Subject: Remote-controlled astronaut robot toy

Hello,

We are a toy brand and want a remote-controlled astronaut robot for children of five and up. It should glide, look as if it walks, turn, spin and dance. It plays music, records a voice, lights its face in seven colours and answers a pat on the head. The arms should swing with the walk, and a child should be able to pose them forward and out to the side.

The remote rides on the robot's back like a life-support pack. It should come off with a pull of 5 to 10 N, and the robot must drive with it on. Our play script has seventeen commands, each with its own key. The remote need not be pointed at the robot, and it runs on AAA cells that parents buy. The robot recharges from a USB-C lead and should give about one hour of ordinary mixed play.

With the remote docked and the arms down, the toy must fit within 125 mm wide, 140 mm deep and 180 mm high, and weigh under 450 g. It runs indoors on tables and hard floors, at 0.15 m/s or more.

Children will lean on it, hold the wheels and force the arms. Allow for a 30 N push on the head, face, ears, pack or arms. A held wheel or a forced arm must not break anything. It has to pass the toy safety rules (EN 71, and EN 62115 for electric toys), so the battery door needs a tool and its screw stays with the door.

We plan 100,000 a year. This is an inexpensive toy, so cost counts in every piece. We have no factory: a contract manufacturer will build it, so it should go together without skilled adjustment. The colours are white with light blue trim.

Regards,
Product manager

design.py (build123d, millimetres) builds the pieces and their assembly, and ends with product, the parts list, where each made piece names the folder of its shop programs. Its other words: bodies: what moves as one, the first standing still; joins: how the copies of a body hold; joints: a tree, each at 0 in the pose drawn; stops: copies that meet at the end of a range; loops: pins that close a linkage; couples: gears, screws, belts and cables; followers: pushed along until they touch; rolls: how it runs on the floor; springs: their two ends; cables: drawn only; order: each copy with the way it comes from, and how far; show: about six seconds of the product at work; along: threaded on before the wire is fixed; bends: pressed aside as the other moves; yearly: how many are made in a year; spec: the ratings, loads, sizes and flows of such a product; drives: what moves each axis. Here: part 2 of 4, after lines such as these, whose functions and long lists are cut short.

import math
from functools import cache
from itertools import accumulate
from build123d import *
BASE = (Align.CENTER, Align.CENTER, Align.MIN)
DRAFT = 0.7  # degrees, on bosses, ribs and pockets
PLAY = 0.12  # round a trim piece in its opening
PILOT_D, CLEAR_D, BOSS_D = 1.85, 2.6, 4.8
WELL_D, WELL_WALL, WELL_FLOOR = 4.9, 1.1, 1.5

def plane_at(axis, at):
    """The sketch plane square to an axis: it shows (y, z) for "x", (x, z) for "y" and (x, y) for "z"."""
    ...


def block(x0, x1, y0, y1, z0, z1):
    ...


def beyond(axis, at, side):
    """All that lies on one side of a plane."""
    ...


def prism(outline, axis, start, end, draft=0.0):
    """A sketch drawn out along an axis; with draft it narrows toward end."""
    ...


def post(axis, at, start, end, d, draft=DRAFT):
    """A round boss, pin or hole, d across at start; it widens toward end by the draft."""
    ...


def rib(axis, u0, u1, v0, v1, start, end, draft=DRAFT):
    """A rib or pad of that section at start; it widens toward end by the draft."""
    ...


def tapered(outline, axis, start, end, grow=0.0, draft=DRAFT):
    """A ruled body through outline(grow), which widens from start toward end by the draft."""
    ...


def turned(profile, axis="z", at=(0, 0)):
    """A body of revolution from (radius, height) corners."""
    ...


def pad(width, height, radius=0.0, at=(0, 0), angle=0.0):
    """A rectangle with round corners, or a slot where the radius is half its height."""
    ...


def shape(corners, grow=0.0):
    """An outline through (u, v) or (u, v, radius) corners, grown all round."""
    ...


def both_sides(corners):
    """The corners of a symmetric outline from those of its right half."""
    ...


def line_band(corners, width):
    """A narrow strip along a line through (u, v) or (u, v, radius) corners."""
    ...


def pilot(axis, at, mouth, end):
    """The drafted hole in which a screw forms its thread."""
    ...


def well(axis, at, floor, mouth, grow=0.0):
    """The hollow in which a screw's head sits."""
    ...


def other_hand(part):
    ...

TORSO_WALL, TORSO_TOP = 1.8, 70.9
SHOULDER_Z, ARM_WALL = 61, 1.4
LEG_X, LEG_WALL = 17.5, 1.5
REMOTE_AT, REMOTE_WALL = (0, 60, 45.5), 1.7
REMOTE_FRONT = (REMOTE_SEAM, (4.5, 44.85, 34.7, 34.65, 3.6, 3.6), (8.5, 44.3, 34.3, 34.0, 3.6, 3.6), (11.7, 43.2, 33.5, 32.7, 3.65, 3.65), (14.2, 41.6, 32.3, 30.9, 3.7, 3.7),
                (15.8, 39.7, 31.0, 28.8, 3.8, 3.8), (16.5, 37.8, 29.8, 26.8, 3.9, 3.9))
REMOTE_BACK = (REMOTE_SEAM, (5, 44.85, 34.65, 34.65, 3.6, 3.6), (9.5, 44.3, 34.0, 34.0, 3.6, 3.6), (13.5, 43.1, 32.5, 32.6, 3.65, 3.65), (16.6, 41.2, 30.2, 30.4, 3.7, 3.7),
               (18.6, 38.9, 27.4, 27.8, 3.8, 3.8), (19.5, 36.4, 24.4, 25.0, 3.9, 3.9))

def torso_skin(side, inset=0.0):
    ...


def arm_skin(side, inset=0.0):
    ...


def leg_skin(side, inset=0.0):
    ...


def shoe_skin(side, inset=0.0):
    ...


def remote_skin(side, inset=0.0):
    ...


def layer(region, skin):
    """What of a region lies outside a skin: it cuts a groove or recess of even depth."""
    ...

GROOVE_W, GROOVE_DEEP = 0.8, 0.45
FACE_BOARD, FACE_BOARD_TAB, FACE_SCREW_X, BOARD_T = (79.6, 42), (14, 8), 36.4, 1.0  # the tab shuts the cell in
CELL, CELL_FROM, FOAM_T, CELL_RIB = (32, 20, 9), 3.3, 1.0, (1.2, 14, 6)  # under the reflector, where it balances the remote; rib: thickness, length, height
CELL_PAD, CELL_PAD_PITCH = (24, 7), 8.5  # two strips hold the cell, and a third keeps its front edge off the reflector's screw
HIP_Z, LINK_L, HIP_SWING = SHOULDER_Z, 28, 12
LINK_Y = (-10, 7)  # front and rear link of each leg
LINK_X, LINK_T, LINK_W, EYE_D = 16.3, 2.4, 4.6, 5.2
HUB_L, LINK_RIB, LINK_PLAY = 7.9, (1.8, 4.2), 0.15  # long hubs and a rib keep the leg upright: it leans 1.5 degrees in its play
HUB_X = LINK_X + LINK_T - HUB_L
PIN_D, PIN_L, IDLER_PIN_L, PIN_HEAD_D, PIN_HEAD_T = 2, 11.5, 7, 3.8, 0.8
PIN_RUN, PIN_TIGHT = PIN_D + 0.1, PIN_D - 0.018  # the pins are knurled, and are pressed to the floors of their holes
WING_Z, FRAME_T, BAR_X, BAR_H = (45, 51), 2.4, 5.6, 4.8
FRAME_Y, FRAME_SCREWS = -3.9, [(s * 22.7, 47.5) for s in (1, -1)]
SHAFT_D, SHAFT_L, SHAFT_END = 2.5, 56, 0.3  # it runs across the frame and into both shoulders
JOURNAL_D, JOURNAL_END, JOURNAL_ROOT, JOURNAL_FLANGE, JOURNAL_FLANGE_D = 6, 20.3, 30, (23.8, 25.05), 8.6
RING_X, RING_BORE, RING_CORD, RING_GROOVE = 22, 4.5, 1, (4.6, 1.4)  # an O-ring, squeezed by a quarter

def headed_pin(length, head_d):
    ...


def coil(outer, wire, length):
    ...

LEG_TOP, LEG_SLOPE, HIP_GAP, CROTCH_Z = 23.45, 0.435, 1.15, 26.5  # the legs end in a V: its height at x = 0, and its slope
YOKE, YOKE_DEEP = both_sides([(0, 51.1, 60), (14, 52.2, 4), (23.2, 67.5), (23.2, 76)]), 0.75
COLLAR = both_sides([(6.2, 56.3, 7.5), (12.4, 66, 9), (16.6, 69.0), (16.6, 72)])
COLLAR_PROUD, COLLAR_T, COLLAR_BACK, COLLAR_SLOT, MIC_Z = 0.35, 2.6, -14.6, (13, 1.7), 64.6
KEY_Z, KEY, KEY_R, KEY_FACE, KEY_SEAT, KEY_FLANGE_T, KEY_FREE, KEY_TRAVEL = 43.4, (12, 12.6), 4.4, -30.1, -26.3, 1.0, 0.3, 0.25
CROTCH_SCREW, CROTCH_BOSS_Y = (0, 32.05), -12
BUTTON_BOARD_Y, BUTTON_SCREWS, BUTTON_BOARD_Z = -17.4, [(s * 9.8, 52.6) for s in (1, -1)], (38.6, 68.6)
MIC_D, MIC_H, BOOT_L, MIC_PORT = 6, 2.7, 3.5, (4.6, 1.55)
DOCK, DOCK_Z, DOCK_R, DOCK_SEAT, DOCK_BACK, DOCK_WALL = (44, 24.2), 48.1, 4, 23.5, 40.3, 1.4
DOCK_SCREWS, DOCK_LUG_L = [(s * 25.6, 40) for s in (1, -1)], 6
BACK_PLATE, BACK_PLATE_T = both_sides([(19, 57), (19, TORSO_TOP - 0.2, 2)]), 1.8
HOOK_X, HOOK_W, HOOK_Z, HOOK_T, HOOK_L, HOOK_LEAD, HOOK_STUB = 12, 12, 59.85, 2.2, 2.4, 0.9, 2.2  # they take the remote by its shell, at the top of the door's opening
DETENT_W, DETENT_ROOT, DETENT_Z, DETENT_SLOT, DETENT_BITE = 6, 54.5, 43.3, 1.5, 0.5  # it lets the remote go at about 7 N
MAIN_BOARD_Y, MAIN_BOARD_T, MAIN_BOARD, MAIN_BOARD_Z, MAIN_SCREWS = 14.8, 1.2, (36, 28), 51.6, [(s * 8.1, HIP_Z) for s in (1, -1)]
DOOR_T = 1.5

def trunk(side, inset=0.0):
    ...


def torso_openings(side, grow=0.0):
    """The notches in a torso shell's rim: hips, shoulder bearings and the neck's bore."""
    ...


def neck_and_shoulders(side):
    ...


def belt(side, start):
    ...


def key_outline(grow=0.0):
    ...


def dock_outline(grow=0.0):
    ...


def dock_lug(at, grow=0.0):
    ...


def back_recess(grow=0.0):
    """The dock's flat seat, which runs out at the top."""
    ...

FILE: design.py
def torso_wells(grow=0.0):
    return [*[well("y", at, FRAME_Y + FRAME_T + WELL_FLOOR, 35, grow) for at in FRAME_SCREWS], well("y", CROTCH_SCREW, CROTCH_BOSS_Y + WELL_FLOOR, 35, grow)]


def back_body(inset=0.0):
    """The rear half of the torso with its flat back."""
    with BuildPart() as body:
        add(trunk(1, inset))
        add(tapered(back_recess, "y", DOCK_SEAT - inset, 35, 0.85 * inset, 1), mode=Mode.SUBTRACT)
        add(tapered(dock_outline, "y", DOCK_SEAT - inset, 14, -0.2 - inset, 1))
    return body.part


def make_torso_rear():
    tube_d = WELL_D + 2 * WELL_WALL
    tubes = [*[post("y", at, FRAME_Y + FRAME_T, 35, tube_d, 0.8) for at in FRAME_SCREWS], post("y", CROTCH_SCREW, CROTCH_BOSS_Y - 0.8, 35, tube_d).rotate(Axis((0, 0, CROTCH_SCREW[1]), (0, 1, 0)), 180)]
    inside = [rib("y", x, 1.5 * x, z - 2.9, z + 2.9, 0, 35) for x, z in FRAME_SCREWS] + [rib("y", -2.9, 2.9, 25, CROTCH_SCREW[1], 0, 35)]
    inside += [post("y", at, DOCK_SEAT - 8.7, 30, BOSS_D + 0.4) for at in DOCK_SCREWS]
    with BuildPart() as shell:
        add(back_body())
        add(belt(1, DOCK_SCREWS[0][0] + 2), mode=Mode.SUBTRACT)
        add([*neck_and_shoulders(1), *[post("y", at, DOCK_SEAT, 10, 6) for at in DOCK_SCREWS]])
        add([tapered(lambda g: dock_lug(at, g), "y", DOCK_SEAT, 35, 0.2) for at in DOCK_SCREWS], mode=Mode.SUBTRACT)
        add(back_body(TORSO_WALL).cut(*tubes, *inside), mode=Mode.SUBTRACT)
        add([tube & beyond("y", 0, -1) for tube in tubes])
        add(torso_openings(1), mode=Mode.SUBTRACT)
        add(torso_wells(), mode=Mode.SUBTRACT)
        add([post("y", at, -15, 2, CLEAR_D, 0) for at in (*FRAME_SCREWS, CROTCH_SCREW)], mode=Mode.SUBTRACT)
        add(post("y", CROTCH_SCREW, CROTCH_BOSS_Y, CROTCH_BOSS_Y - 1, BOSS_D + 0.15, 8), mode=Mode.SUBTRACT)
        add([pilot("y", at, DOCK_SEAT, DOCK_SEAT - 7.3) for at in DOCK_SCREWS], mode=Mode.SUBTRACT)
    return shell.part


def make_collar():
    face, seat = YOKE_DEEP - COLLAR_PROUD, BUTTON_BOARD_Y - BOOT_L + 0.15
    with BuildPart() as collar:
        add(prism(shape(COLLAR, -0.04), "y", COLLAR_BACK, -35) & beyond("z", TORSO_TOP - 0.2, -1) & torso_skin(-1, face))
        add(prism(shape(COLLAR, 1.2), "y", COLLAR_BACK, -35) & block(-14.5, 14.5, -40, 0, 0, TORSO_TOP - 2.4) & torso_skin(-1, TORSO_WALL + 0.16))  # flange
        posts = [post("y", (0, MIC_Z), seat, -30, MIC_D + 1.8), *[post("y", (s * 7.2, 66.2), BUTTON_BOARD_Y, -30, 2.2) for s in (1, -1)]]
        add(torso_skin(-1, face + COLLAR_T).cut(*posts), mode=Mode.SUBTRACT)
        add(layer(prism(pad(*COLLAR_SLOT, COLLAR_SLOT[1] / 2, (0, MIC_Z)), "y", -20, -35), torso_skin(-1, face + 1.1)), mode=Mode.SUBTRACT)
        add([prism(pad(*MIC_PORT, MIC_PORT[1] / 2, (0, MIC_Z)), "y", seat, -30), post("y", (0, MIC_Z), seat, -15, MIC_D + 2.2)], mode=Mode.SUBTRACT)
    return collar.part


def make_chest_key():
    back = KEY_SEAT + KEY_FLANGE_T
    with BuildPart() as key:
        add(tapered(key_outline, "y", KEY_FACE, KEY_SEAT, -0.07, 1))
        fillet(key.faces().sort_by(Axis.Y)[0].edges(), 0.6)
        extrude(plane_at("y", KEY_SEAT) * key_outline(1), KEY_FLANGE_T, dir=(0, 1, 0))
        add(tapered(key_outline, "y", KEY_FACE + 1.4, back, -1.3, 1), mode=Mode.SUBTRACT)
        add(post("y", (0, KEY_Z), BUTTON_BOARD_Y - TACT_H - KEY_FREE, KEY_FACE + 1.4, 2.6))
    return key.part


def make_button_board():
    low, high = BUTTON_BOARD_Z
    x, z = BUTTON_SCREWS[0]
    with BuildPart() as board:
        with BuildSketch():
            add(shape(both_sides([(6.5, low, 1), (6.5, z - 6, 1), (x + 3.4, z - 3, 1), (x + 3.4, z + 3.4, 1), (9, z + 7, 1), (9, high, 1)])))
            with Locations(*BUTTON_SCREWS):
                Circle(2.7 / 2, mode=Mode.SUBTRACT)
        extrude(amount=BOARD_T)
    return board.part


def make_main_board():
    with BuildPart() as board:
        with BuildSketch():
            RectangleRounded(*MAIN_BOARD, 2)
            with Locations(*[(x, z - MAIN_BOARD_Z) for x, z in MAIN_SCREWS]):
                Circle(2.7 / 2, mode=Mode.SUBTRACT)
        extrude(amount=MAIN_BOARD_T)
    return board.part


def detent_ridge(grow=0.0):
    """The ridge on the dock's leaf, with flanks at 45 degrees; grown, it is the dimple in the remote's door."""
    foot, top = DOCK_BACK - 0.2, DOCK_BACK + 0.2 + DETENT_BITE
    section = shape([(foot, DETENT_Z - 0.3 - top + foot), (top, DETENT_Z - 0.3), (top, DETENT_Z + 0.3), (foot, DETENT_Z + 0.3 + top - foot)], grow)
    return prism(section, "x", 0.5 - DETENT_W / 2 - 3 * grow, DETENT_W / 2 - 0.5 + 3 * grow)


def make_dock():
    """The remote hangs on its two hooks, and a leaf between them keeps it down."""
    face, root = DOCK_BACK + 0.2 + REMOTE_WALL + 0.08, DOCK_BACK - DOCK_WALL + 0.1
    tip = HOOK_Z + HOOK_L
    hook = shape([(root, HOOK_Z - HOOK_STUB), (face + HOOK_T, HOOK_Z - HOOK_STUB, 0.8), (face + HOOK_T, tip, 0.5), (face + 0.6, tip), (face + 0.03, tip - HOOK_LEAD), (face, HOOK_Z), (root, HOOK_Z)])
    leaf_l = DETENT_ROOT - DETENT_Z + 1.5
    with BuildPart() as dock:
        extrude(plane_at("y", DOCK_SEAT) * dock_outline(), DOCK_BACK - DOCK_SEAT, dir=(0, 1, 0), taper=DRAFT)
        fillet(dock.faces().sort_by(Axis.Y)[-1].edges(), 1.2)
        add(prism(shape(BACK_PLATE), "y", DOCK_SEAT, DOCK_SEAT + 3) & rib("z", -25, 25, 20, DOCK_SEAT + BACK_PLATE_T - 0.15, TORSO_TOP, DOCK_Z))
        add([prism(dock_lug(at), "y", DOCK_SEAT, DOCK_SEAT + DOCK_LUG_L, DRAFT) for at in DOCK_SCREWS])
        extrude(plane_at("y", DOCK_SEAT) * dock_outline(-DOCK_WALL), DOCK_BACK - DOCK_SEAT - DOCK_WALL, dir=(0, 1, 0), taper=DRAFT, mode=Mode.SUBTRACT)
        add([well("y", at, DOCK_SEAT + WELL_FLOOR, DOCK_SEAT + DOCK_LUG_L) for at in DOCK_SCREWS], mode=Mode.SUBTRACT)
        add([post("y", at, DOCK_SEAT, DOCK_SEAT + 2, CLEAR_D, 0) for at in DOCK_SCREWS], mode=Mode.SUBTRACT)
        add([prism(hook, "x", s * HOOK_X - HOOK_W / 2, s * HOOK_X + HOOK_W / 2) for s in (1, -1)])
        with BuildSketch(plane_at("y", DOCK_BACK)):
            add(pad(DETENT_W + 2 * DETENT_SLOT, leaf_l + DETENT_SLOT, 0.7, (0, DETENT_ROOT - (leaf_l + DETENT_SLOT) / 2)))
            add(pad(DETENT_W, 2 * leaf_l, 0.4, (0, DETENT_ROOT)), mode=Mode.SUBTRACT)
        extrude(amount=DOCK_WALL + 0.2, mode=Mode.SUBTRACT)
        add(detent_ridge())
    return dock.part


def make_cell():
    with BuildPart() as cell:
        Box(*CELL, align=BASE)
        fillet(cell.edges().filter_by(Axis.X), 2)
    return cell.part


def make_cell_pad():
    with BuildPart() as foam:
        extrude(pad(*CELL_PAD, 1.5), FOAM_T)
    return foam.part


def make_microphone():
    with BuildPart() as capsule:
        Cylinder(MIC_D / 2, MIC_H, align=BASE)
        fillet(capsule.edges().sort_by(Axis.Z)[-1], 0.3)
    return capsule.part


def make_microphone_boot():
    with BuildPart() as boot:
        add(turned([(MIC_D / 2 - 0.15, 0), (MIC_D / 2 + 0.8, 0), (MIC_D / 2 + 0.8, BOOT_L), (MIC_PORT[0] / 2, BOOT_L), (MIC_PORT[0] / 2, MIC_H), (MIC_D / 2 - 0.15, MIC_H)]))
    return boot.part


TACT_W, TACT_BODY, TACT_H, TACT_BUTTON_D = 6, 3.5, 5, 3.5
SLIDE, SLIDE_LEVER, SLIDE_TRAVEL, SLIDE_PITCH = (8.5, 3.7, 3.5), (2, 1.5, 3), 2, 2.5


def make_tact_switch_body():
    with BuildPart() as body:
        Box(TACT_W, TACT_W, TACT_BODY, align=BASE)
        with GridLocations(7.4, 4.5, 2, 2):
            Box(1.6, 0.7, 0.3, align=BASE)  # terminals
        with Locations((0, 0, TACT_BODY)):
            Cylinder(TACT_BUTTON_D / 2 + 0.1, 2 * (0.8 + KEY_TRAVEL), mode=Mode.SUBTRACT)
    return body.part


def make_tact_switch_button():
    with BuildPart() as button:
        with Locations((0, 0, TACT_BODY - 0.8)):
            Cylinder(TACT_BUTTON_D / 2, TACT_H - TACT_BODY + 0.8, align=BASE)
    return button.part


def make_slide_switch_body():
    with BuildPart() as body:
        Box(*SLIDE, align=BASE)
        with Locations((0, 0, SLIDE[2])):
            Box(SLIDE_LEVER[0] + SLIDE_TRAVEL, SLIDE_LEVER[1] + 0.2, 2, mode=Mode.SUBTRACT)
        with GridLocations(SLIDE_PITCH, 1, 3, 1):
            Box(0.6, 0.4, 2.4, align=(Align.CENTER, Align.CENTER, Align.MAX))  # pins, clipped
    return body.part


def make_slide_switch_lever():
    with BuildPart() as lever:
        with Locations((-SLIDE_TRAVEL / 2, 0, SLIDE[2] - 0.95)):
            Box(SLIDE_LEVER[0], SLIDE_LEVER[1], SLIDE_LEVER[2] + 0.95, align=BASE)
    return lever.part


# ---------------------------------------------------------------- arms (origin: on the shoulder axis, at x = 0)
CUFF_Z, CUFF_PLAY = -7.2, 0.04
SLEEVE = {1: [(20, CUFF_Z), (56, CUFF_Z), (56, 16), (20, 16)],
          -1: [(20, CUFF_Z), (33.2, CUFF_Z, 1.5), (34.0, -17.0, 2), (41.6, -16.0, 2.5), (41.6, CUFF_Z, 2.2), (56, CUFF_Z), (56, 16), (20, 16)]}  # the front half hangs over the forearm
ARM_BADGE, TAB_LINE = (36.0, -6.4, 5.2, 1.7, 14), (37.4, -14.35, 5.6, 0.5, 7)  # x, z, length, height, slant
GRIP, GRIP_D, GRIP_MOUTH = (34.2, -25.4), 7.2, 4.2
ARM_SCREW, TONGUE_T, SPIGOT_D = (42.8, -20.6), 1.8, 3.9
PEG_D, PEG_L, SOCKET_D = 1.8, 2.8, 4.0
UPPER_PEG, FIST_PEG = (38.6, -3.2), (42.4, -28.2)
ARM_PIVOT, ARM_OUT = (33.6, 3), 45  # the arm swings out sideways on the knuckle's eye
KNUCKLE_EYE_D, KNUCKLE_T, TRUNNION_D, TRUNNION_TIP = 7.4, 3.6, 4.4, -3.6


def sleeve(side, grow):
    return tapered(lambda g: shape(SLEEVE[side], g), "y", 0, side * 13, grow, -0.55 if grow < 0 else 0.55)


def peg(axis, at, start, way):
    """A locating peg with a lead-in."""
    r = PEG_D / 2
    return turned([(0, start), (r, start), (r, start + way * (PEG_L - 0.4)), (r - 0.25, start + way * PEG_L), (0, start + way * PEG_L)], axis, at)


def peg_hole(axis, at, start, way, play=0.1):
    return post(axis, at, start, start + way * (PEG_L + 0.7), PEG_D + play, 0)


def journal_slot(grow=0.0):
    """The notch in which the knuckle's journal passes the arm's wall; its ends stop the swing."""
    r, start, end = JOURNAL_D / 2 + 0.08 + grow, JOURNAL_END, JOURNAL_ROOT + 0.1 + grow
    pivot, swing = Axis((ARM_PIVOT[0], 0, ARM_PIVOT[1]), (0, 1, 0)), ARM_OUT - 0.6
    swung = [Vertex(x, 0, 0).rotate(pivot, swing).center() for x in (end - 1, start)]
    journal, between = post("x", (0, 0), start, end, 2 * r, 0), shape([(start, 0), (end + 0.03, 0), (end + 0.03, ARM_PIVOT[1] + 1), *[(p.X, p.Z) for p in swung]])
    return [journal, journal.rotate(pivot, swing), prism(between, "y", -r - 0.03, r + 0.03)]


@cache
def make_left_upper_arm_front():
    x, z, length, height, slant = ARM_BADGE
    badge = prism(pad(length, height, height / 2, (x, z), slant), "y", -5, -13) & arm_skin(-1, -0.3)
    x, z, length, height, slant = TAB_LINE
    with BuildPart() as shell:
        add(arm_skin(-1) & sleeve(-1, -CUFF_PLAY))
        add(badge)
        add(layer(prism(pad(length, height, 0, (x, z), slant), "y", -5, -13), arm_skin(-1, 0.25)), mode=Mode.SUBTRACT)
        add(arm_skin(-1, ARM_WALL).cut(post("y", UPPER_PEG, 0, -13, PEG_D + 1.2), post("y", ARM_PIVOT, -KNUCKLE_T / 2, -13, KNUCKLE_EYE_D - 0.6)), mode=Mode.SUBTRACT)
        add([*journal_slot(), post("y", ARM_PIVOT, TRUNNION_TIP - 0.9, 0, TRUNNION_D + 0.02)], mode=Mode.SUBTRACT)
        add(peg("y", UPPER_PEG, 0, 1))
    return shell.part


def journal_bore():
    return post("x", (0, 0), SHAFT_L / 2 + 0.5, JOURNAL_END - 15, SHAFT_D + 0.1, 0)


def make_shoulder_knuckle():
    """A journal that turns on the shoulder shaft and in the torso's seam, with the eye on which the arm swings out."""
    r, flange, (root, width), (x, z) = JOURNAL_D / 2, JOURNAL_FLANGE_D / 2, RING_GROOVE, ARM_PIVOT
    groove = [(r, RING_X - width / 2), (root / 2, RING_X - width / 2), (root / 2, RING_X + width / 2), (r, RING_X + width / 2)]
    with BuildPart() as knuckle:
        add(turned([(0, JOURNAL_END), (r - 0.3, JOURNAL_END), (r, JOURNAL_END + 0.3), *groove, (r, JOURNAL_FLANGE[0]), (flange, JOURNAL_FLANGE[0]),
                    (flange, JOURNAL_FLANGE[1] - 0.4), (flange - 0.4, JOURNAL_FLANGE[1]), (r + 0.15, JOURNAL_FLANGE[1]), (r, JOURNAL_FLANGE[1] + 0.15), (r, JOURNAL_ROOT), (0, JOURNAL_ROOT)], "x"))
        with BuildSketch(plane_at("y", 0)):
            Polygon((JOURNAL_ROOT - 0.5, 0.7 - r), (x + 1, z - KNUCKLE_EYE_D / 2 + 0.2), (x, z), (JOURNAL_ROOT - 0.5, r - 0.7), align=None)
            with Locations(ARM_PIVOT):
                Circle(KNUCKLE_EYE_D / 2)
        extrude(amount=KNUCKLE_T / 2, both=True)
        add([journal_bore(), bore(TRUNNION_D + 0.1, -KNUCKLE_T / 2, KNUCKLE_T / 2, axis="y", at=ARM_PIVOT)], mode=Mode.SUBTRACT)
    return knuckle.part


def trunnion_hollow():
    return post("y", ARM_PIVOT, 5.4, TRUNNION_TIP, 1.8)


@cache
def make_left_upper_arm_rear():
    r, (x, z), seat = TRUNNION_D / 2, ARM_SCREW, KNUCKLE_T / 2 + 0.75 * RING_CORD  # an O-ring between seat and eye holds the arm out
    inside = [post("y", UPPER_PEG, 0, 13, SOCKET_D), post("y", ARM_PIVOT, seat, 13, KNUCKLE_EYE_D - 0.6), rib("y", 20, 56, -12, CUFF_Z + 1.3, 0, 13)]
    with BuildPart() as shell:
        add(arm_skin(1) & sleeve(1, -CUFF_PLAY))
        add(arm_skin(1, ARM_WALL).cut(*inside), mode=Mode.SUBTRACT)
        add(journal_slot(), mode=Mode.SUBTRACT)
        add(turned([(0, TRUNNION_TIP), (r - 0.3, TRUNNION_TIP), (r, TRUNNION_TIP + 0.4), (r, seat + 0.1), (0, seat + 0.1)], "y", ARM_PIVOT))
        with BuildSketch(plane_at("y", 0)):  # the tongue that the forearm's screw holds
            Polygon((36.5, CUFF_Z + 0.6), (x - 3.2, z), (x + 3.2, z), (43.8, CUFF_Z + 0.6), align=None)
            with Locations(ARM_SCREW):
                Circle(3.2)
                Circle(SPIGOT_D / 2 + 0.08, mode=Mode.SUBTRACT)
        extrude(amount=-TONGUE_T)
        add([trunnion_hollow(), peg_hole("y", UPPER_PEG, 0, 1, 0.04)], mode=Mode.SUBTRACT)
    return shell.part


def grip(side, grow=0.0):
    """The C of the fist, open toward the body."""
    return post("y", GRIP, 0, side * 13, GRIP_D + 2 * grow).fuse(rib("y", 25, GRIP[0], GRIP[1] - GRIP_MOUTH / 2 - grow, GRIP[1] + GRIP_MOUTH / 2 + grow, 0, side * 13))


def forearm(side, inside):
    with BuildPart() as shell:
        add(arm_skin(side))
        add(sleeve(side, CUFF_PLAY), mode=Mode.SUBTRACT)
        add(arm_skin(side, ARM_WALL).cut(grip(side, 1.3), *inside), mode=Mode.SUBTRACT)
        add(grip(side), mode=Mode.SUBTRACT)
    return shell.part


@cache
def make_left_forearm_front():
    with BuildPart() as shell:
        add(forearm(-1, [post("y", ARM_SCREW, 0, -13, BOSS_D + 0.3), post("y", FIST_PEG, 0, -13, PEG_D + 1.2)]))
        add([post("y", ARM_SCREW, TONGUE_T + 0.5, 0, SPIGOT_D, 0), peg("y", FIST_PEG, 0, 1)])
        add(pilot("y", ARM_SCREW, TONGUE_T + 0.5, -8.4), mode=Mode.SUBTRACT)
    return shell.part


def arm_well(grow=0.0):
    return well("y", ARM_SCREW, TONGUE_T + 0.6 + WELL_FLOOR, 15, grow)


@cache
def make_left_forearm_rear():
    x, z = ARM_SCREW
    with BuildPart() as shell:
        add(forearm(1, [post("y", ARM_SCREW, TONGUE_T, 13, WELL_D + 2 * WELL_WALL), rib("y", x, 55, z - 2.6, z + 2.6, TONGUE_T, 13), post("y", FIST_PEG, 0, 13, SOCKET_D)]))
        add([arm_well(), post("y", ARM_SCREW, 0, 6, CLEAR_D, 0), post("y", ARM_SCREW, TONGUE_T + 0.6, 0, SPIGOT_D + 0.12, 8), peg_hole("y", FIST_PEG, 0, 1)], mode=Mode.SUBTRACT)
    return shell.part


def make_right_upper_arm_front():
    return other_hand(make_left_upper_arm_front())


def make_right_upper_arm_rear():
    return other_hand(make_left_upper_arm_rear())


def make_right_forearm_front():
    return other_hand(make_left_forearm_front())


def make_right_forearm_rear():
    return other_hand(make_left_forearm_rear())


# ---------------------------------------------------------------- foot drive (origin: on the floor, in the plane of the motor's axis; +x is outward)
MOTOR_X, DRIVE_Y = 14, 16
MOTOR_FACE = DRIVE_Y - 9.7
MOTOR_D, MOTOR_FLATS, MOTOR_L, MOTOR_CAP, MOTOR_BOSS, MOTOR_TAB, MOTOR_SHAFT = 20.1, 15.1, 25, 5, (6.1, 1.6), (6.6, 3), (2, 5.5)  # 130 frame
WHEEL_D, TYRE_T, TYRE_W, WHEEL_X, IDLER_Y = 19, 2, 5.4, 12, -13.5
AXLE_Z, GEAR_CENTRES = WHEEL_D / 2, 8.75
MOTOR_Z = AXLE_Z + GEAR_CENTRES
AXLE, GEAR_PIN, IDLER = (DRIVE_Y, AXLE_Z), (DRIVE_Y, MOTOR_Z), (IDLER_Y, AXLE_Z)
MODULE, PRESSURE_ANGLE, BACKLASH = 0.5, 20, 0.08
MOTOR_PINION, CROWN_TEETH = (8, 0.3, 0.85, 1.15), 24  # teeth; profile shift, addendum and dedendum in modules
SECOND_STAGE, LAST_STAGES = ((9, 0.35, 0.92, 1.25), (26, -0.35, 1, 1.25)), ((10, 0.3, 0.97, 1.25), (24, 0.25, 1.05, 1.25))  # contact ratio 1.3, and 1.1 with all play taken up
PINION_Y, PINION_W, PINION_CAP = DRIVE_Y - 7.8, 3, 0.8  # the shaft is pressed up to the cap
CROWN_DISC, CROWN_TIP, CROWN_RING = (-3.9, -2.8), -1.75, (5.65, 5.85, 6.5)  # the teeth are relieved at their inner ends
SECOND_WHEEL, THIRD_WHEEL, OUTPUT_WHEEL = (-1.1, 0.9), (3, 4.7), (5.3, 7.5)  # where the teeth lie along x
CROWN_COLLAR_D, SECOND_HUB_D = 3.4, 3.2
PINION_GATE_R, WEB_GATE_R, GATE_GROOVE = 1.9, 3.8, (1.1, 0.5)  # the stubs of the gears' gates run in free room; groove: width, depth
GEAR_PIN_D, GEAR_PIN_L, GEAR_PIN_END, GEAR_PIN_HEAD, END_PLAY, GEAR_PLAY = 1.5, 16, 0.15, (2.8, 0.4), 0.1, 0.08
CASE_ROOM, CASE_WALL, CASE_R, CRADLE_T, CRADLE_CUT = (-4.2, 7.7), 1.2, 7.2, 1.2, (MOTOR_FACE - 21.8, 24.3)
CASE_OUT = CASE_ROOM[1] + CASE_WALL
CASE_SCREWS, CASE_LUG_T = [(22, 25.9), (IDLER_Y, 4.6)], 2.1
RATCHET_X, RATCHET_D, RATCHET_TEETH, RATCHET_H, RATCHET_TOP, RATCHET_FLANK = 9.25, 6, 6, 0.7, 0.45, 50
WEB_X, WEB_T, WHEEL_BEAD = 11.1, 1.2, 0.3
CLUTCH_WIRE, CLUTCH_D, CLUTCH_COILS, CLUTCH_L, CLUTCH_FREE = 0.6, 5.8, 2.5, 4.5, 7.3  # it slips at about 45 mN m
AXLE_L, AXLE_NECK_D, AXLE_HEAD_D, IDLER_HUB = 22.5, 2.6, 5.6, (11.2, 14.2)  # the neck's shoulder stops on the output gear and sets the clutch
FOOT_SCREWS, FOOT_EYE_D, FOOT_EYE_T, FOOT_SPIGOT_D = [(-27.8, 9.2), (29, 9.2)], 7.2, 1.8, 4.85
LUG_X, LUG_Z, LUG_W = LINK_X + LINK_T + 0.2 - MOTOR_X, HIP_Z - LINK_L, 4.2


def polar(r, angle):
    return r * math.cos(angle), r * math.sin(angle)

def gear_outline(teeth, shift, addendum, dedendum):
    """Involute teeth, with radial flanks under the base circle. A pinion has a tooth on +x, a wheel a gap."""
    pitch, alpha, pinion = MODULE * teeth / 2, math.radians(PRESSURE_ANGLE), teeth < 17
    base, root, tip = pitch * math.cos(alpha), pitch - MODULE * (dedendum - shift), pitch + MODULE * (shift + addendum)
    thickness, involute = MODULE * (math.pi / 2 + 2 * shift * math.tan(alpha)) - BACKLASH / 2, lambda a: math.tan(a) - a
    half = lambda r: thickness / 2 / pitch + involute(alpha) - involute(math.acos(min(base / r, 1)))
    foot = base if base > root + 0.1 else root
    flank = [foot, (foot + tip) / 2, tip]
    edges = []
    for k in range(teeth):
        at, step = 2 * math.pi * (k + 0.5 * (not pinion)) / teeth, 2 * math.pi / teeth
        rise, fall = [polar(r, at - half(r)) for r in flank], [polar(r, at + half(r)) for r in reversed(flank)]
        gap = [fall[-1], *[polar(root, a) for a in (at + half(foot), at + step - half(foot)) if foot > root], polar(foot, at + step - half(foot))]
        edges += [Edge.make_three_point_arc(*rise), Edge.make_line(rise[-1], fall[0]), Edge.make_three_point_arc(*fall), *[Edge.make_line(a, b) for a, b in zip(gap, gap[1:])]]
    return Face(Wire(edges))


def bore(d, start, end, lead=0.15, axis="z", at=(0, 0)):
    """A hole with a lead-in at both ends."""
    return turned([(0, start), (d / 2 + lead, start), (d / 2, start + lead), (d / 2, end - lead), (d / 2 + lead, end), (0, end)], axis, at)


def make_motor_pinion():
    r, floor = (MOTOR_SHAFT[0] - 0.05) / 2, MOTOR_FACE + MOTOR_SHAFT[1] - PINION_Y
    with BuildPart() as pinion:
        extrude(gear_outline(*MOTOR_PINION), PINION_W)
        add(post("z", (0, 0), PINION_W, floor + PINION_CAP, 3, 0))
        add(turned([(0, 0), (r + 0.15, 0), (r, 0.3), (r, floor), (0, floor)]), mode=Mode.SUBTRACT)
    return pinion.part


def make_crown_gear():
    (back, face), shoulder, end = CROWN_DISC, SECOND_WHEEL[1] + 0.3, THIRD_WHEEL[0] - END_PLAY
    sections = [Wire.make_polygon([(r, -foot / 2, face), (r, foot / 2, face), (r, top / 2, CROWN_TIP), (r, -top / 2, CROWN_TIP)]) for r, foot, top in zip(CROWN_RING, (0.9, 1.05, 1.27), (0.3, 0.46, 0.36))]
    with BuildPart() as gear:
        add(post("z", (0, 0), back, face, 2 * CROWN_RING[-1] + 0.15, 0))
        add(post("z", (0, 0), CASE_ROOM[0] + END_PLAY, back, 3.6, 0))
        with PolarLocations(0, CROWN_TEETH, 180 / CROWN_TEETH):
            add(Solid.make_loft(sections, ruled=True))
        extrude(plane_at("z", face) * gear_outline(*SECOND_STAGE[0]), shoulder - face)
        add(post("z", (0, 0), end, shoulder, CROWN_COLLAR_D))  # it spaces the third gear
        add(bore(GEAR_PIN_D + GEAR_PLAY, CASE_ROOM[0] + END_PLAY, end), mode=Mode.SUBTRACT)
    return gear.part


def compound_gear(wheel, teeth_at, start, end, hole, hub=0):
    with BuildPart() as gear:
        extrude(plane_at("z", teeth_at[0]) * gear_outline(*wheel), teeth_at[1] - teeth_at[0])
        extrude(plane_at("z", teeth_at[1]) * gear_outline(*LAST_STAGES[0]), end - teeth_at[1])
        if hub:
            add(post("z", (0, 0), start, teeth_at[0], hub, 0))
        add(bore(hole, start, end), mode=Mode.SUBTRACT)
    return gear.part


def make_second_gear():
    return compound_gear(SECOND_STAGE[1], SECOND_WHEEL, CASE_ROOM[0] + END_PLAY, OUTPUT_WHEEL[0] - END_PLAY, PIN_D + GEAR_PLAY, SECOND_HUB_D)


def make_third_gear():
    return compound_gear(LAST_STAGES[1], THIRD_WHEEL, THIRD_WHEEL[0], CASE_ROOM[1] - END_PLAY, GEAR_PIN_D + GEAR_PLAY)


def ratchet_teeth(start, end):
    """Ridges with even flanks, so that the wheel slips both ways."""
    foot = RATCHET_TOP / 2 + RATCHET_H / math.tan(math.radians(RATCHET_FLANK))
    ridge = prism(shape([(-foot, RATCHET_X), (foot, RATCHET_X), (RATCHET_TOP / 2, RATCHET_X + RATCHET_H), (-RATCHET_TOP / 2, RATCHET_X + RATCHET_H)]), "x", start, end)
    return [ridge.rotate(Axis.Z, 360 * k / RATCHET_TEETH) for k in range(RATCHET_TEETH)]


def gate_groove():
    """A groove in the output gear's face, in which the stub of the second gear's gate runs."""
    face, (width, depth) = OUTPUT_WHEEL[0], GATE_GROOVE
    inner, outer = PINION_GATE_R - width / 2, PINION_GATE_R + width / 2
    return turned([(inner, face), (inner + 0.05, face + depth), (outer - 0.05, face + depth), (outer, face)])


def make_output_gear():
    start = OUTPUT_WHEEL[0]
    with BuildPart() as gear:
        extrude(plane_at("z", OUTPUT_WHEEL[0]) * gear_outline(*LAST_STAGES[1]), OUTPUT_WHEEL[1] - OUTPUT_WHEEL[0])
        add(post("z", (0, 0), OUTPUT_WHEEL[1], RATCHET_X, RATCHET_D, 0))
        add(ratchet_teeth(1.7, RATCHET_D / 2 - 0.15))
        add([bore(PIN_TIGHT, start, RATCHET_X, 0.08), gate_groove()], mode=Mode.SUBTRACT)
    return gear.part


def rim(grow=0.0):
    """Section of a wheel's rim, whose bead keeps the tyre on."""
    r, half = WHEEL_D / 2 - TYRE_T + grow, TYRE_W / 2
    return [(r, WHEEL_X - half), (r, WHEEL_X - 0.9), (r + WHEEL_BEAD, WHEEL_X - 0.4), (r + WHEEL_BEAD, WHEEL_X + 0.4), (r, WHEEL_X + 0.9), (r, WHEEL_X + half)]


def wheel(web, hub):
    r, (start, end, d0, d1) = WHEEL_D / 2 - TYRE_T - WEB_T, hub
    return turned([(0, start), (d0 / 2, start), (d0 / 2, web - WEB_T), (r - 0.1, web - WEB_T), (r, WHEEL_X - TYRE_W / 2), *rim(), (r, WHEEL_X + TYRE_W / 2), (r - 0.1, web),
                   (d1 / 2 + 0.05, web), (d1 / 2, end), (0, end)])


def make_drive_wheel():
    end = WEB_X + CLUTCH_L - RATCHET_H - 0.5
    with BuildPart() as part:
        add(wheel(WEB_X, (RATCHET_X, end, RATCHET_D + 1.4, CLUTCH_D - 2 * CLUTCH_WIRE - 0.2)))
        add(post("z", (0, 0), RATCHET_X, RATCHET_X + RATCHET_H, 3.3, 0), mode=Mode.SUBTRACT)
        add(ratchet_teeth(1.4, RATCHET_D / 2), mode=Mode.SUBTRACT)
        add(bore(AXLE_NECK_D + 0.1, RATCHET_X, end), mode=Mode.SUBTRACT)
    return part.part


def make_idler_wheel():
    with BuildPart() as part:
        add(wheel(WHEEL_X + WEB_T / 2, (*IDLER_HUB, 4.4, 4.4)))
        add(bore(PIN_RUN, *IDLER_HUB), mode=Mode.SUBTRACT)
    return part.part


def make_tyre():
    with BuildPart() as tyre:
        with BuildSketch(Plane.XZ):
            add(shape([*rim(-0.2), (WHEEL_D / 2, WHEEL_X + TYRE_W / 2, 1), (WHEEL_D / 2, WHEEL_X - TYRE_W / 2, 1)]))
        revolve(axis=Axis.Z)
    return tyre.part


def make_axle():
    with BuildPart() as axle:
        add(headed_pin(AXLE_L, AXLE_HEAD_D))
        add(post("z", (0, 0), 0, RATCHET_X - WEB_X - CLUTCH_L, AXLE_NECK_D, 0))
    return axle.part


def make_clutch_spring():
    return coil(CLUTCH_D, CLUTCH_WIRE, CLUTCH_L)


def make_gear_pin():
    with BuildPart() as pin:
        Cylinder(GEAR_PIN_D / 2, GEAR_PIN_L, align=BASE)
        chamfer(pin.edges().sort_by(Axis.Z)[0], GEAR_PIN_END)
        add(post("z", (0, 0), GEAR_PIN_L - GEAR_PIN_HEAD[1], GEAR_PIN_L, GEAR_PIN_HEAD[0], 0))
    return pin.part


def make_motor():
    top = Align.CENTER, Align.CENTER, Align.MAX
    with BuildPart() as motor:
        for at, less, length in ((0, 0, MOTOR_L - MOTOR_CAP), (MOTOR_CAP - MOTOR_L, 1, MOTOR_CAP)):  # can and end cap
            with BuildSketch(Plane.XY.offset(at)):
                Circle((MOTOR_D - less) / 2)
                Rectangle(MOTOR_D + 1, MOTOR_FLATS - less, mode=Mode.INTERSECT)
            extrude(amount=-length)
        fillet(motor.faces().sort_by(Axis.Z)[-1].edges(), 0.9)
        Cylinder(MOTOR_BOSS[0] / 2, MOTOR_BOSS[1], align=BASE)
        Cylinder(MOTOR_SHAFT[0] / 2 + 0.02, 5.2, mode=Mode.SUBTRACT)
        with Locations((0, 0, -MOTOR_L)):
            Cylinder(MOTOR_BOSS[0] / 2, 1.5, align=top)
            with GridLocations(2 * MOTOR_TAB[0], 1, 2, 1):
                Box(0.4, 2, MOTOR_TAB[1], align=top)  # terminals
    return motor.part


def make_motor_shaft():
    with BuildPart() as shaft:
        with Locations((0, 0, -2.5)):
            Cylinder(MOTOR_SHAFT[0] / 2, MOTOR_SHAFT[1] + 2.5, align=BASE)
        chamfer(shaft.edges().sort_by(Axis.Z)[-1], 0.2)
    return shaft.part


def gear_room(grow=0.0):
    return pad(2 * (CASE_R + grow), GEAR_CENTRES + 2 * (CASE_R + grow), CASE_R + grow, (DRIVE_Y, AXLE_Z + GEAR_CENTRES / 2))


def motor_room(side, grow=0.0):
    """Half of the motor's seat, grown all round."""
    flat, ends = MOTOR_FLATS / 2 + 0.08 + grow, (MOTOR_FACE - MOTOR_L - 0.05 - grow, MOTOR_FACE + 0.05 + 1.6 * grow)
    return post("y", (0, MOTOR_Z), -30, 15, MOTOR_D + 0.16 + 2 * grow, 0) & rib("x", *ends, 0, 40, side * flat, 0, 0.6)


def keel(side, end):
    """The fairing under the motor, beside the idler, as deep as the gear case."""
    r = CASE_R + CASE_WALL
    fin = post("x", IDLER, end, 0, 2 * r - 0.25, 0.9).cut(post("x", IDLER, side * CASE_WALL, end, 2 * CASE_R - 0.3, 0.9)) & rib("x", -40, 10, 0, 5.5, end, 0)
    return [fin, post("x", IDLER, side * CASE_WALL, 0, 2 * r - 0.4) & beyond("z", AXLE_Z, -1)]


def case_hollows(side):
    return [motor_room(side), tapered(gear_room, "x", CASE_ROOM[side > 0], 0, 0, 0.9), post("y", (0, MOTOR_Z), MOTOR_FACE - 1, DRIVE_Y - 5, MOTOR_BOSS[0] + 0.1, 0)]


def link_lugs(grow=0.0):
    return [post("x", (y, LUG_Z), CASE_OUT + 0.3 + grow, LUG_X, EYE_D + 2 * grow) for y in LINK_Y]


def terminal_notch(grow=0.0):
    rear = MOTOR_FACE - MOTOR_L
    return rib("x", rear - 3, rear + 1, MOTOR_Z - 7.6 - grow, MOTOR_Z + 7.6 + grow, 3.4 + grow, 0)


@cache
def make_left_gearbox_outer():
    eye_top, cradle_top, rear = LEG_X - MOTOR_X - 0.05, MOTOR_Z + MOTOR_D / 2 + CRADLE_T + 0.15, MOTOR_FACE - MOTOR_L
    (toe, toe_z), (heel, heel_z) = FOOT_SCREWS
    with BuildPart() as case:
        add([motor_room(1, CRADLE_T), tapered(gear_room, "x", CASE_OUT, 0, CASE_WALL - 0.05, 0.9), *keel(1, CASE_OUT)])
        add([post("x", at, 7, 0, BOSS_D + 0.4) for at in CASE_SCREWS])
        add(post("x", IDLER, IDLER_HUB[0] - END_PLAY, 0, 4.4, 1))
        for y in LINK_Y:  # lugs for the hip links
            stem = lambda g: pad(LUG_W + 2 * g, LUG_Z - 21 + g, 0, (y, (LUG_Z + 21) / 2))
            add(tapered(stem, "x", CASE_OUT - 0.1, 0, -0.1).cut(rib("x", y - 4, y + 4, cradle_top + 0.1, 40, LUG_X, 0)))
        add(link_lugs())
        add([post("x", at, eye_top, 0, FOOT_EYE_D, 1) for at in FOOT_SCREWS])  # eyes on the shoe's spigots
        add([rib("x", toe, rear - 0.3, 6.3, 10.4, eye_top - 0.6, 0), rib("x", heel, DRIVE_Y + CASE_R, heel_z - 2.4, heel_z + 2.4, eye_top - 0.6, 0)])
        add([*case_hollows(1), terminal_notch()], mode=Mode.SUBTRACT)
        add([post("x", at, -0.7, 0, SPIGOT_D, 0) for at in CASE_SCREWS])
        add([pilot("x", at, -0.7, 7) for at in CASE_SCREWS], mode=Mode.SUBTRACT)
        add([post("x", at, 0, eye_top, FOOT_SPIGOT_D + 0.02, 1) for at in FOOT_SCREWS], mode=Mode.SUBTRACT)
        add([post("x", (y, LUG_Z), LUG_X, HUB_X - LINK_PLAY + PIN_L - MOTOR_X, PIN_TIGHT, 0) for y in LINK_Y], mode=Mode.SUBTRACT)
        add([post("x", AXLE, CASE_ROOM[1], CASE_OUT, RATCHET_D + 0.1, 0), post("x", GEAR_PIN, CASE_ROOM[1], CASE_OUT, GEAR_PIN_D - 0.014, 0)], mode=Mode.SUBTRACT)
        add(post("x", GEAR_PIN, CASE_OUT - GEAR_PIN_HEAD[1], CASE_OUT, GEAR_PIN_HEAD[0] + 0.2, 0), mode=Mode.SUBTRACT)
        add(post("x", IDLER, IDLER_HUB[0], IDLER_HUB[1] + END_PLAY - IDLER_PIN_L, PIN_TIGHT, 0), mode=Mode.SUBTRACT)
    return case.part


@cache
def make_left_gearbox_inner():
    wall, pin_end, axle_end = CASE_ROOM[0] - CASE_WALL, CASE_OUT - GEAR_PIN_L, WEB_X + CLUTCH_L - AXLE_L
    (top_y, top_z), seat = CASE_SCREWS[0], -CASE_LUG_T
    with BuildPart() as case:
        add(motor_room(-1, CRADLE_T) & rib("x", CRADLE_CUT[0], 20, 0, CRADLE_CUT[1], -10, 0))
        add([tapered(gear_room, "x", wall, 0, CASE_WALL, 0.9), *keel(-1, wall)])
        add([post("x", at, seat, 0, SPIGOT_D + 2) for at in CASE_SCREWS])
        add([post("x", GEAR_PIN, pin_end - 1.3, wall + 0.1, 3.8), post("x", AXLE, axle_end + 0.4, wall + 0.1, 4.4)])
        add(case_hollows(-1), mode=Mode.SUBTRACT)
        add([post("x", GEAR_PIN, pin_end - 0.3, 0, GEAR_PIN_D + GEAR_PLAY, 0), post("x", AXLE, axle_end, 0, PIN_D + GEAR_PLAY, 0)], mode=Mode.SUBTRACT)
        add([post("x", at, seat, 0, CLEAR_D, 0) for at in CASE_SCREWS], mode=Mode.SUBTRACT)
        add([post("x", at, -0.8, 0, SPIGOT_D + 0.1, 6) for at in CASE_SCREWS], mode=Mode.SUBTRACT)
    return case.part


def make_right_gearbox_outer():
    return other_hand(make_left_gearbox_outer())


def make_right_gearbox_inner():
    return other_hand(make_left_gearbox_inner())


# ---------------------------------------------------------------- leg and shoe (origin: on the floor, in their seam; +x is outward)
SOLE_Z, SHOE_WALL, TOE_CAP_Z, WELT_Z = 3.5, 1.5, 15.6, 9.8
SHOE_SIDE = [(-40, SOLE_Z), (-40, TOE_CAP_Z), (-24.5, TOE_CAP_Z, 5), (-18.5, WELT_Z, 3), (20.5, WELT_Z, 3), (27, TOE_CAP_Z, 4), (40, TOE_CAP_Z), (40, SOLE_Z)]
INSTEP, INSTEP_DEEP = [(-40, 8), (-40, 19.4), (-22, 19.4, 8), (-15.2, 8)], 0.45
SHIN_BADGE = (7.5, 2, 24.2)  # length, height, z
ORNAMENTS = [(-16.4, 9.8, 7.6, 14.0, 17.9), (-0.8, 9.25, 9.0, 15.1, 18.7), (14.8, 9.8, 7.6, 14.6, 18.1)]  # y, z, diameter, back, face
STUDS, STUD_D, STUD_Z = (-31.2, 32.8), 2.6, 0.8
LEG_PEGS = [(-23.5, 21.3), (26.4, 20.2)]
SHOE_SCREW_SEAT = MOTOR_X - LEG_X - FOOT_EYE_T - 0.7 - WELL_FLOOR
LEG_DECK, LEG_DECK_NOTCH = (29.3, 30.5), (-19, 10.6, 6.3)
LEAD_Y, LEAD_Z, LEAD_GAP, CRADLE_SIDE = -8, 22, 0.75, MOTOR_X - MOTOR_FLATS / 2 - 0.08 - CRADLE_T  # a rib clamps the motor's leads to the gearbox


def shoe_side(side, grow=0.0, draft=0.6):
    """All below the shoe's rim, on which the leg stands."""
    return tapered(lambda g: shape(SHOE_SIDE, g), "x", 0, side * 21, grow, draft)


def over_sole(side, grow=0.0):
    return rib("x", -45, 45, SOLE_Z + 0.22 - grow, 30, side * 21, 0, 0.6)


def over_leg(grow=0.0):
    """All above the slanted top of the leg."""
    return prism(shape([(x, LEG_TOP + LEG_SLOPE * (LEG_X + x) - grow) for x in (-25, 25)] + [(25, 60), (-25, 60)]), "y", -40, 40)


def leg_eyes(side, grow=0.0):
    """Eyes that hang from the leg onto the shoe's spigots, on both sides of the gearbox's."""
    start = 0 if side > 0 else MOTOR_X - LEG_X - 0.05
    eyes = []
    for y, z in FOOT_SCREWS:
        way = math.copysign(1, y)
        eyes += [post("x", (y, z), start + side * (FOOT_EYE_T + grow), start, FOOT_EYE_D + 2 * grow),
                 rib("x", y - way * (1.3 - grow), y - way * (4 + grow), z, TOE_CAP_Z + 1.2, start + side * (FOOT_EYE_T + grow), start)]
    return eyes


def ornament(y, z, d, back, face):
    r = d / 2
    return turned([(0, back), (r, back), (r - 0.06, face - 0.9), (r - 0.3, face - 0.3), (r - 0.9, face), (0, face)], "x", (y, z))


def leg_shell(side):
    start = 0 if side > 0 else MOTOR_X - LEG_X - 0.05
    inside = [post("x", at, 0, side * 20, SOCKET_D if side > 0 else PEG_D + 1.3) for at in LEG_PEGS]
    inside += [rib("x", y, 1.3 * y, z - 1.2, z + 1.2, 0, side * 20) for y, z in LEG_PEGS]
    inside += [rib("x", y - math.copysign(4, y), 1.3 * y, TOE_CAP_Z - 1.5, TOE_CAP_Z + 1.3, start, side * 20) for y, z in FOOT_SCREWS]
    if side > 0:
        y0, y1, deep = LEG_DECK_NOTCH
        inside.append(rib("x", -30, 30, *LEG_DECK, 0, 20, 0.55).cut(rib("x", y0, y1, 25, 35, deep, 0)))
    else:
        inside.append(rib("x", LEAD_Y - 0.6, LEAD_Y + 0.6, LEAD_Z - 2, LEAD_Z + 2, CRADLE_SIDE - LEAD_GAP - LEG_X, -20))
    length, height, z = SHIN_BADGE
    with BuildPart() as shell:
        add(leg_skin(side))
        add(layer(tapered(lambda g: shape(INSTEP, g), "x", 0, side * 20, 0, 0.6), leg_skin(side, INSTEP_DEEP)), mode=Mode.SUBTRACT)
        add(prism(pad(length, height, height / 2, (0, z)), "y", -24.8, -30) & leg_skin(side, -0.3))
        add(leg_skin(side, LEG_WALL).cut(*inside), mode=Mode.SUBTRACT)
        add([shoe_side(side, 0.06), over_leg()], mode=Mode.SUBTRACT)
        add(leg_eyes(side))
        add([post("x", at, -8, 8, FOOT_SPIGOT_D + 0.1, 0) for at in FOOT_SCREWS], mode=Mode.SUBTRACT)
    return shell.part


@cache
def make_left_leg_outer():
    with BuildPart() as shell:
        add(leg_shell(1))
        add([ornament(*row) for row in ORNAMENTS])
        add([post("x", (y, z), face - 1.6, back - 2.5, d - 3, 3) for y, z, d, back, face in ORNAMENTS], mode=Mode.SUBTRACT)
        add([peg_hole("x", at, 0, 1) for at in LEG_PEGS], mode=Mode.SUBTRACT)
    return shell.part


@cache
def make_left_leg_inner():
    with BuildPart() as shell:
        add(leg_shell(-1))
        add([peg("x", at, 0, 1) for at in LEG_PEGS])
    return shell.part


def shoe_openings(side, grow=0.0):
    """Notches for the wheels and the gearbox in the sole, for the leg's eyes in the rim, and for the ornaments."""
    shift = MOTOR_X - LEG_X
    if side > 0:
        cuts = [post("x", at, shift + WHEEL_X + TYRE_W / 2 + room + grow, 0, WHEEL_D + 0.8 + 2 * grow) for at, room in ((AXLE, RATCHET_H + 0.3), (IDLER, 0.4))]
        cuts += [post("x", (y, z), 21, 0, d + 0.15 + 2 * grow, 0.55) for y, z, d, back, face in ORNAMENTS]
    else:
        cuts = [post("x", at, shift + CASE_ROOM[0] - CASE_WALL - 0.3 - grow, 0, 2 * (CASE_R + CASE_WALL + 0.2 + grow)) for at in (AXLE, IDLER)]
    reach = FOOT_EYE_T + 0.2 + grow - (shift if side < 0 else 0)
    return cuts + [rib("x", y - math.copysign(1.1 - grow, y), y - math.copysign(6, y), z + 3.8, 20, side * reach, 0) for y, z in FOOT_SCREWS]


def shoe_wells(grow=0.0):
    return [well("x", at, SHOE_SCREW_SEAT, -20, grow) for at in FOOT_SCREWS]


def shoe_shell(side, bosses):
    webs = [rib("x", y - 2.5, y + 2.5, SOLE_Z, z, 2.2 if side > 0 else -5.8, side * 20) for y, z in FOOT_SCREWS]
    with BuildPart() as shell:
        add(shoe_skin(side) & shoe_side(side) & over_sole(side))
        add([turned([(0, STUD_Z), (0.5, STUD_Z), (0.95, STUD_Z + 0.35), (STUD_D / 2 - 0.1, STUD_Z + 0.9), (STUD_D / 2, SOLE_Z + 0.6), (0, SOLE_Z + 0.6)], "z", (0, y)) & beyond("x", 0, side) for y in STUDS])
        add((shoe_skin(side, SHOE_WALL) & shoe_side(side, -SHOE_WALL, -0.6)).cut(*bosses, *webs), mode=Mode.SUBTRACT)
        add(leg_skin(side, LEG_WALL).cut(shoe_side(side, -SHOE_WALL - 0.1, -0.6)), mode=Mode.SUBTRACT)
        add(shoe_openings(side), mode=Mode.SUBTRACT)
    return shell.part


@cache
def make_left_shoe_outer():
    tip = MOTOR_X - LEG_X - FOOT_EYE_T - 0.6
    with BuildPart() as shell:
        add(shoe_shell(1, [post("x", at, FOOT_EYE_T + 0.03, 20, FOOT_SPIGOT_D + 1.1) for at in FOOT_SCREWS]))
        add([post("x", at, tip, FOOT_EYE_T + 0.1, FOOT_SPIGOT_D - 0.22, 0.75) for at in FOOT_SCREWS])
        add([pilot("x", at, tip, 10) for at in FOOT_SCREWS], mode=Mode.SUBTRACT)
    return shell.part


@cache
def make_left_shoe_inner():
    seat = MOTOR_X - LEG_X - FOOT_EYE_T - 0.1
    with BuildPart() as shell:
        add(shoe_shell(-1, [post("x", at, seat, -20, WELL_D + 2 * WELL_WALL, 0.6) for at in FOOT_SCREWS]))
        add(shoe_wells(), mode=Mode.SUBTRACT)
        add([post("x", at, seat, -10, CLEAR_D, 0) for at in FOOT_SCREWS], mode=Mode.SUBTRACT)
        add([post("x", at, seat - 0.6, seat, FOOT_SPIGOT_D - 0.1, 8) for at in FOOT_SCREWS], mode=Mode.SUBTRACT)
    return shell.part


def make_right_leg_outer():
    return other_hand(make_left_leg_outer())


def make_right_leg_inner():
    return other_hand(make_left_leg_inner())


def make_right_shoe_outer():
    return other_hand(make_left_shoe_outer())


def make_right_shoe_inner():
    return other_hand(make_left_shoe_inner())


# ---------------------------------------------------------------- remote: shells (origin: its middle, REMOTE_AT; the keys face +y)
REMOTE_FACE, REMOTE_REAR = REMOTE_FRONT[-1][0], -REMOTE_BACK[-1][0]
REMOTE_SCREWS = [(s * x, z) for x, z in ((33, 19), (18, -31.2)) for s in (1, -1)]
FLANK, FLANK_DEEP = [(50, 23.5), (41.8, 23.5, 3), (39.2, 17, 8), (39.2, -22, 14), (31.5, -31.5), (31.5, -40), (50, -40)], 0.45
HOOD_LINE, HOOD_BACK = [(22, 13), (22, 17.8, 2), (27, 22.2, 2), (27, 36)], both_sides([(27, 16.3, 2.5), (27, 40)])
FOOT_X, FOOT_D, FOOT_Z = 18, 21.5, -37.4
CAP_X, CAP_D, CAP_H, CAP_COLLAR_D, CAP_Z = 16, 17.5, 3.9, 19.5, 35.4
CAP_TAB, CAP_NECK = (9, 1.6), 5
KNOB_X, KNOB_Z, KNOB_D, KNOB_H, KNOB_SLOT, KNOB_TURN, KNOB_PEG = 15.6, 21.4, 12.5, 2.8, (9.2, 3.8), 33, 4
LAMP_Z, LAMP_PITCH, LAMP_SLOT = 17.8, 3.1, (1.8, 4.8)
HANDLE_ROOTS, HANDLE_NECK, HANDLE_D, HANDLE_RING = (14.2, -15.5), 5.5, 6, (7.9, 4.4)
HANDLE_PATH, HANDLE_BEND = [(41, 14.2), (53.2, 14.2), (50.4, -15.5), (41, -15.5)], 5.5
PANEL = both_sides([(0, 13.6, 400), (36.2, 13.1, 7), (35.3, -27.3, 10.5), (0, -28.8, 300)])
DOOR, DOOR_Z, DOOR_SCREW_X, DOOR_LUG_D, DOOR_LUG_T = (54, 34), -2.8, 31.2, 8.6, 3.7
DOOR_TAB, DOOR_TAB_Z, DOOR_SPINE = (3.1, 1.8), [DOOR_Z + t * 14.05 for t in (-1, 1)], (20.5, 1.4, 4.2)
AAA_D, AAA_L, AAA_PITCH, AAA_Y = 10.3, 44.3, 10.8, -11.2  # IEC LR03
BAY_WALL, BAY_FLOOR, BAY_SHELF, BAY_END = 1.3, -5.9, -16.4, 24.5
PLUS_STOP, MINUS_STOP = 21.4, 22.3  # walls that meet the ends of a cell's can before a leaf is overbent
KEEPER = (4.6, 1.9, 0.5)  # a washer that grips the door's screw and keeps it in the door
CONTACT_T, CONTACT_W, CONTACT_H, CONTACT_TAIL, CONTACT_SLOT = 0.2, 9.4, 12, (5.2, 8.5), 0.45
CELL_LANES = [DOOR_Z + t * AAA_PITCH / 2 for t in (1, -1)]
CONTACT_SEATS = [*[(-1, z, CONTACT_W) for z in CELL_LANES], (1, DOOR_Z, CONTACT_W + AAA_PITCH)]  # end of the trough, z, width
LANCE_W, LANCE_L, LANCE_ANGLE = 2, 4.5, 8  # it stands 0.6 out of the tail, and snaps behind the trough's floor
LEAF_W, LEAF_ROOT, LEAF_GAP, LEAF_R, LEAF_ANGLE, LEAF_FREE, LEAF_BITE = 4, 1, 0.6, 1, 18, 5, 0.15
KEY_BOARD_Y, KEY_BOARD_POSTS = 8.7, [(x, z) for x in (-20, 20) for z in (4, -10)]


def remote_body(side, inset=0.0):
    """A half of the case with its feet and the collars of its caps."""
    trim = rib("y", -60, 60, FOOT_Z + inset + 0.2, CAP_Z - inset - 0.2, side * 20, 0, 0.6)
    foot, cap = FOOT_D / 2 - inset, CAP_COLLAR_D / 2 - inset
    lumps = [turned([(0, FOOT_Z), (foot - 1.2, FOOT_Z), (foot - 0.3, FOOT_Z + 0.7), (foot, FOOT_Z + 2), (foot, -28), (0, -28)], "z", (s * FOOT_X, 0)) for s in (1, -1)]
    lumps += [post("z", (s * CAP_X, 0), CAP_Z, 28, 2 * cap, 4) for s in (1, -1)]
    with BuildPart() as body:
        add(remote_skin(side, inset))
        add([lump & trim for lump in lumps])
    return body.part


def flanks(side):
    return [layer(tapered(lambda g: shape([(s * c[0], *c[1:]) for c in FLANK], g), "y", 0, side * 21), remote_skin(side, FLANK_DEEP)) for s in (1, -1)]


def remote_openings(grow=0.0):
    """The notches in a shell's rim for the handles and the caps."""
    cuts = [post("x", (0, z), s * 40, s * 47, HANDLE_NECK + 2 * grow, 0) for s in (1, -1) for z in HANDLE_ROOTS]
    w, t = CAP_NECK / 2 + 0.1 + grow, CAP_TAB[1] / 2 + 0.1 + grow
    return cuts + [block(s * CAP_X - w, s * CAP_X + w, -t, t, CAP_Z - 3, CAP_Z + 1) for s in (1, -1)]


def make_remote_front():
    inside = [post("y", at, 0, 20, BOSS_D) for at in REMOTE_SCREWS] + [rib("y", x - 1.6, x + 1.6, z, -40, 1.2, 20) for x, z in REMOTE_SCREWS if z < 0]
    inside += [post("y", (s * KNOB_X, KNOB_Z), REMOTE_FACE - 3.4, 20, KNOB_PEG + 2.6) for s in (1, -1)]
    lines = [prism(line_band([(s * c[0], *c[1:]) for c in HOOD_LINE], GROOVE_W), "y", 1, 20) for s in (1, -1)]
    with BuildPart() as shell:
        add(remote_body(1))
        add([*flanks(1), *[layer(line, remote_skin(1, GROOVE_DEEP)) for line in lines]], mode=Mode.SUBTRACT)
        add(remote_body(1, REMOTE_WALL).cut(*inside), mode=Mode.SUBTRACT)
        add(remote_openings(), mode=Mode.SUBTRACT)
        with BuildSketch(plane_at("y", REMOTE_FACE)):
            add(shape(PANEL, PLAY))
            for k in (-1, 0, 1):
                add(pad(*LAMP_SLOT, LAMP_SLOT[0] / 2, (k * LAMP_PITCH, LAMP_Z)))
        extrude(amount=REMOTE_WALL + 1.1, mode=Mode.SUBTRACT)
        add([post("y", (s * KNOB_X, KNOB_Z), 12, 17, KNOB_PEG + 0.06, 0) for s in (1, -1)], mode=Mode.SUBTRACT)
        add([post("y", at, -0.7, 0, SPIGOT_D, 0) for at in REMOTE_SCREWS])
        add([pilot("y", at, -0.7, 14.5 if at[1] > 0 else 10) for at in REMOTE_SCREWS], mode=Mode.SUBTRACT)
    return shell.part


def door_outline(grow=0.0):
    x, z, r = DOOR[0] / 2, DOOR[1] / 2, DOOR_LUG_D / 2
    return shape([(-x, DOOR_Z - z, 1.5), (x, DOOR_Z - z, 1.5), (x, DOOR_Z - r, 1.6), (DOOR_SCREW_X + r, DOOR_Z - r, r - 0.05), (DOOR_SCREW_X + r, DOOR_Z + r, r - 0.05),
                  (x, DOOR_Z + r, 1.6), (x, DOOR_Z + z, 1.5), (-x, DOOR_Z + z, 1.5)], grow)


def bay(grow=0.0):
    """The door's seat and the cells' trough."""
    start, lug = REMOTE_REAR - 1, (DOOR_SCREW_X, DOOR_Z)
    shelf = lambda g: pad(2 * (BAY_END + 0.2 + g), DOOR[1] - 2.4 + 2 * g, 0.6 + g, (0, DOOR_Z))
    lanes = both_sides([(BAY_END, -AAA_PITCH), (BAY_END, AAA_PITCH)]) if grow else [(t * x, t * z) for t in (1, -1) for x, z in ((PLUS_STOP, -0.5), (MINUS_STOP, -0.5), (MINUS_STOP, AAA_PITCH), (-PLUS_STOP, AAA_PITCH))]
    trough = lambda g: shape([(x, DOOR_Z + z) for x, z in lanes], g)
    return [prism(door_outline(0.15 + grow), "y", REMOTE_REAR + DOOR_T + 0.05 + grow, start), tapered(shelf, "y", BAY_SHELF + grow, start, grow),
            post("y", lug, REMOTE_REAR + DOOR_LUG_T + grow, start, WELL_D + 2 * WELL_WALL + 0.2 + 2 * grow), tapered(trough, "y", BAY_FLOOR + grow, start, grow)]


def tail_windows():
    """Holes in the trough's floor for the contacts' tails."""
    half = CONTACT_TAIL[0] / 2 + 0.1
    return [block(s * BAY_END, s * (BAY_END - 1.1), BAY_FLOOR, BAY_FLOOR + 2, z - half, z + half) for s, z, width in CONTACT_SEATS]


def contact_slots():
    """T-slots at the trough's ends, open in front of the leaves."""
    gate = LEAF_W / 2 + LEAF_GAP
    cuts = [rib("y", s * 21, s * (BAY_END - 0.3), z - gate, z + gate, BAY_FLOOR, REMOTE_REAR, 0.55) for s in (1, -1) for z in CELL_LANES]
    return cuts + [rib("y", s * (BAY_END - CONTACT_SLOT), s * BAY_END, z - width / 2 - 0.03, z + width / 2 + 0.03, BAY_FLOOR, REMOTE_REAR, 0.55) for s, z, width in CONTACT_SEATS]
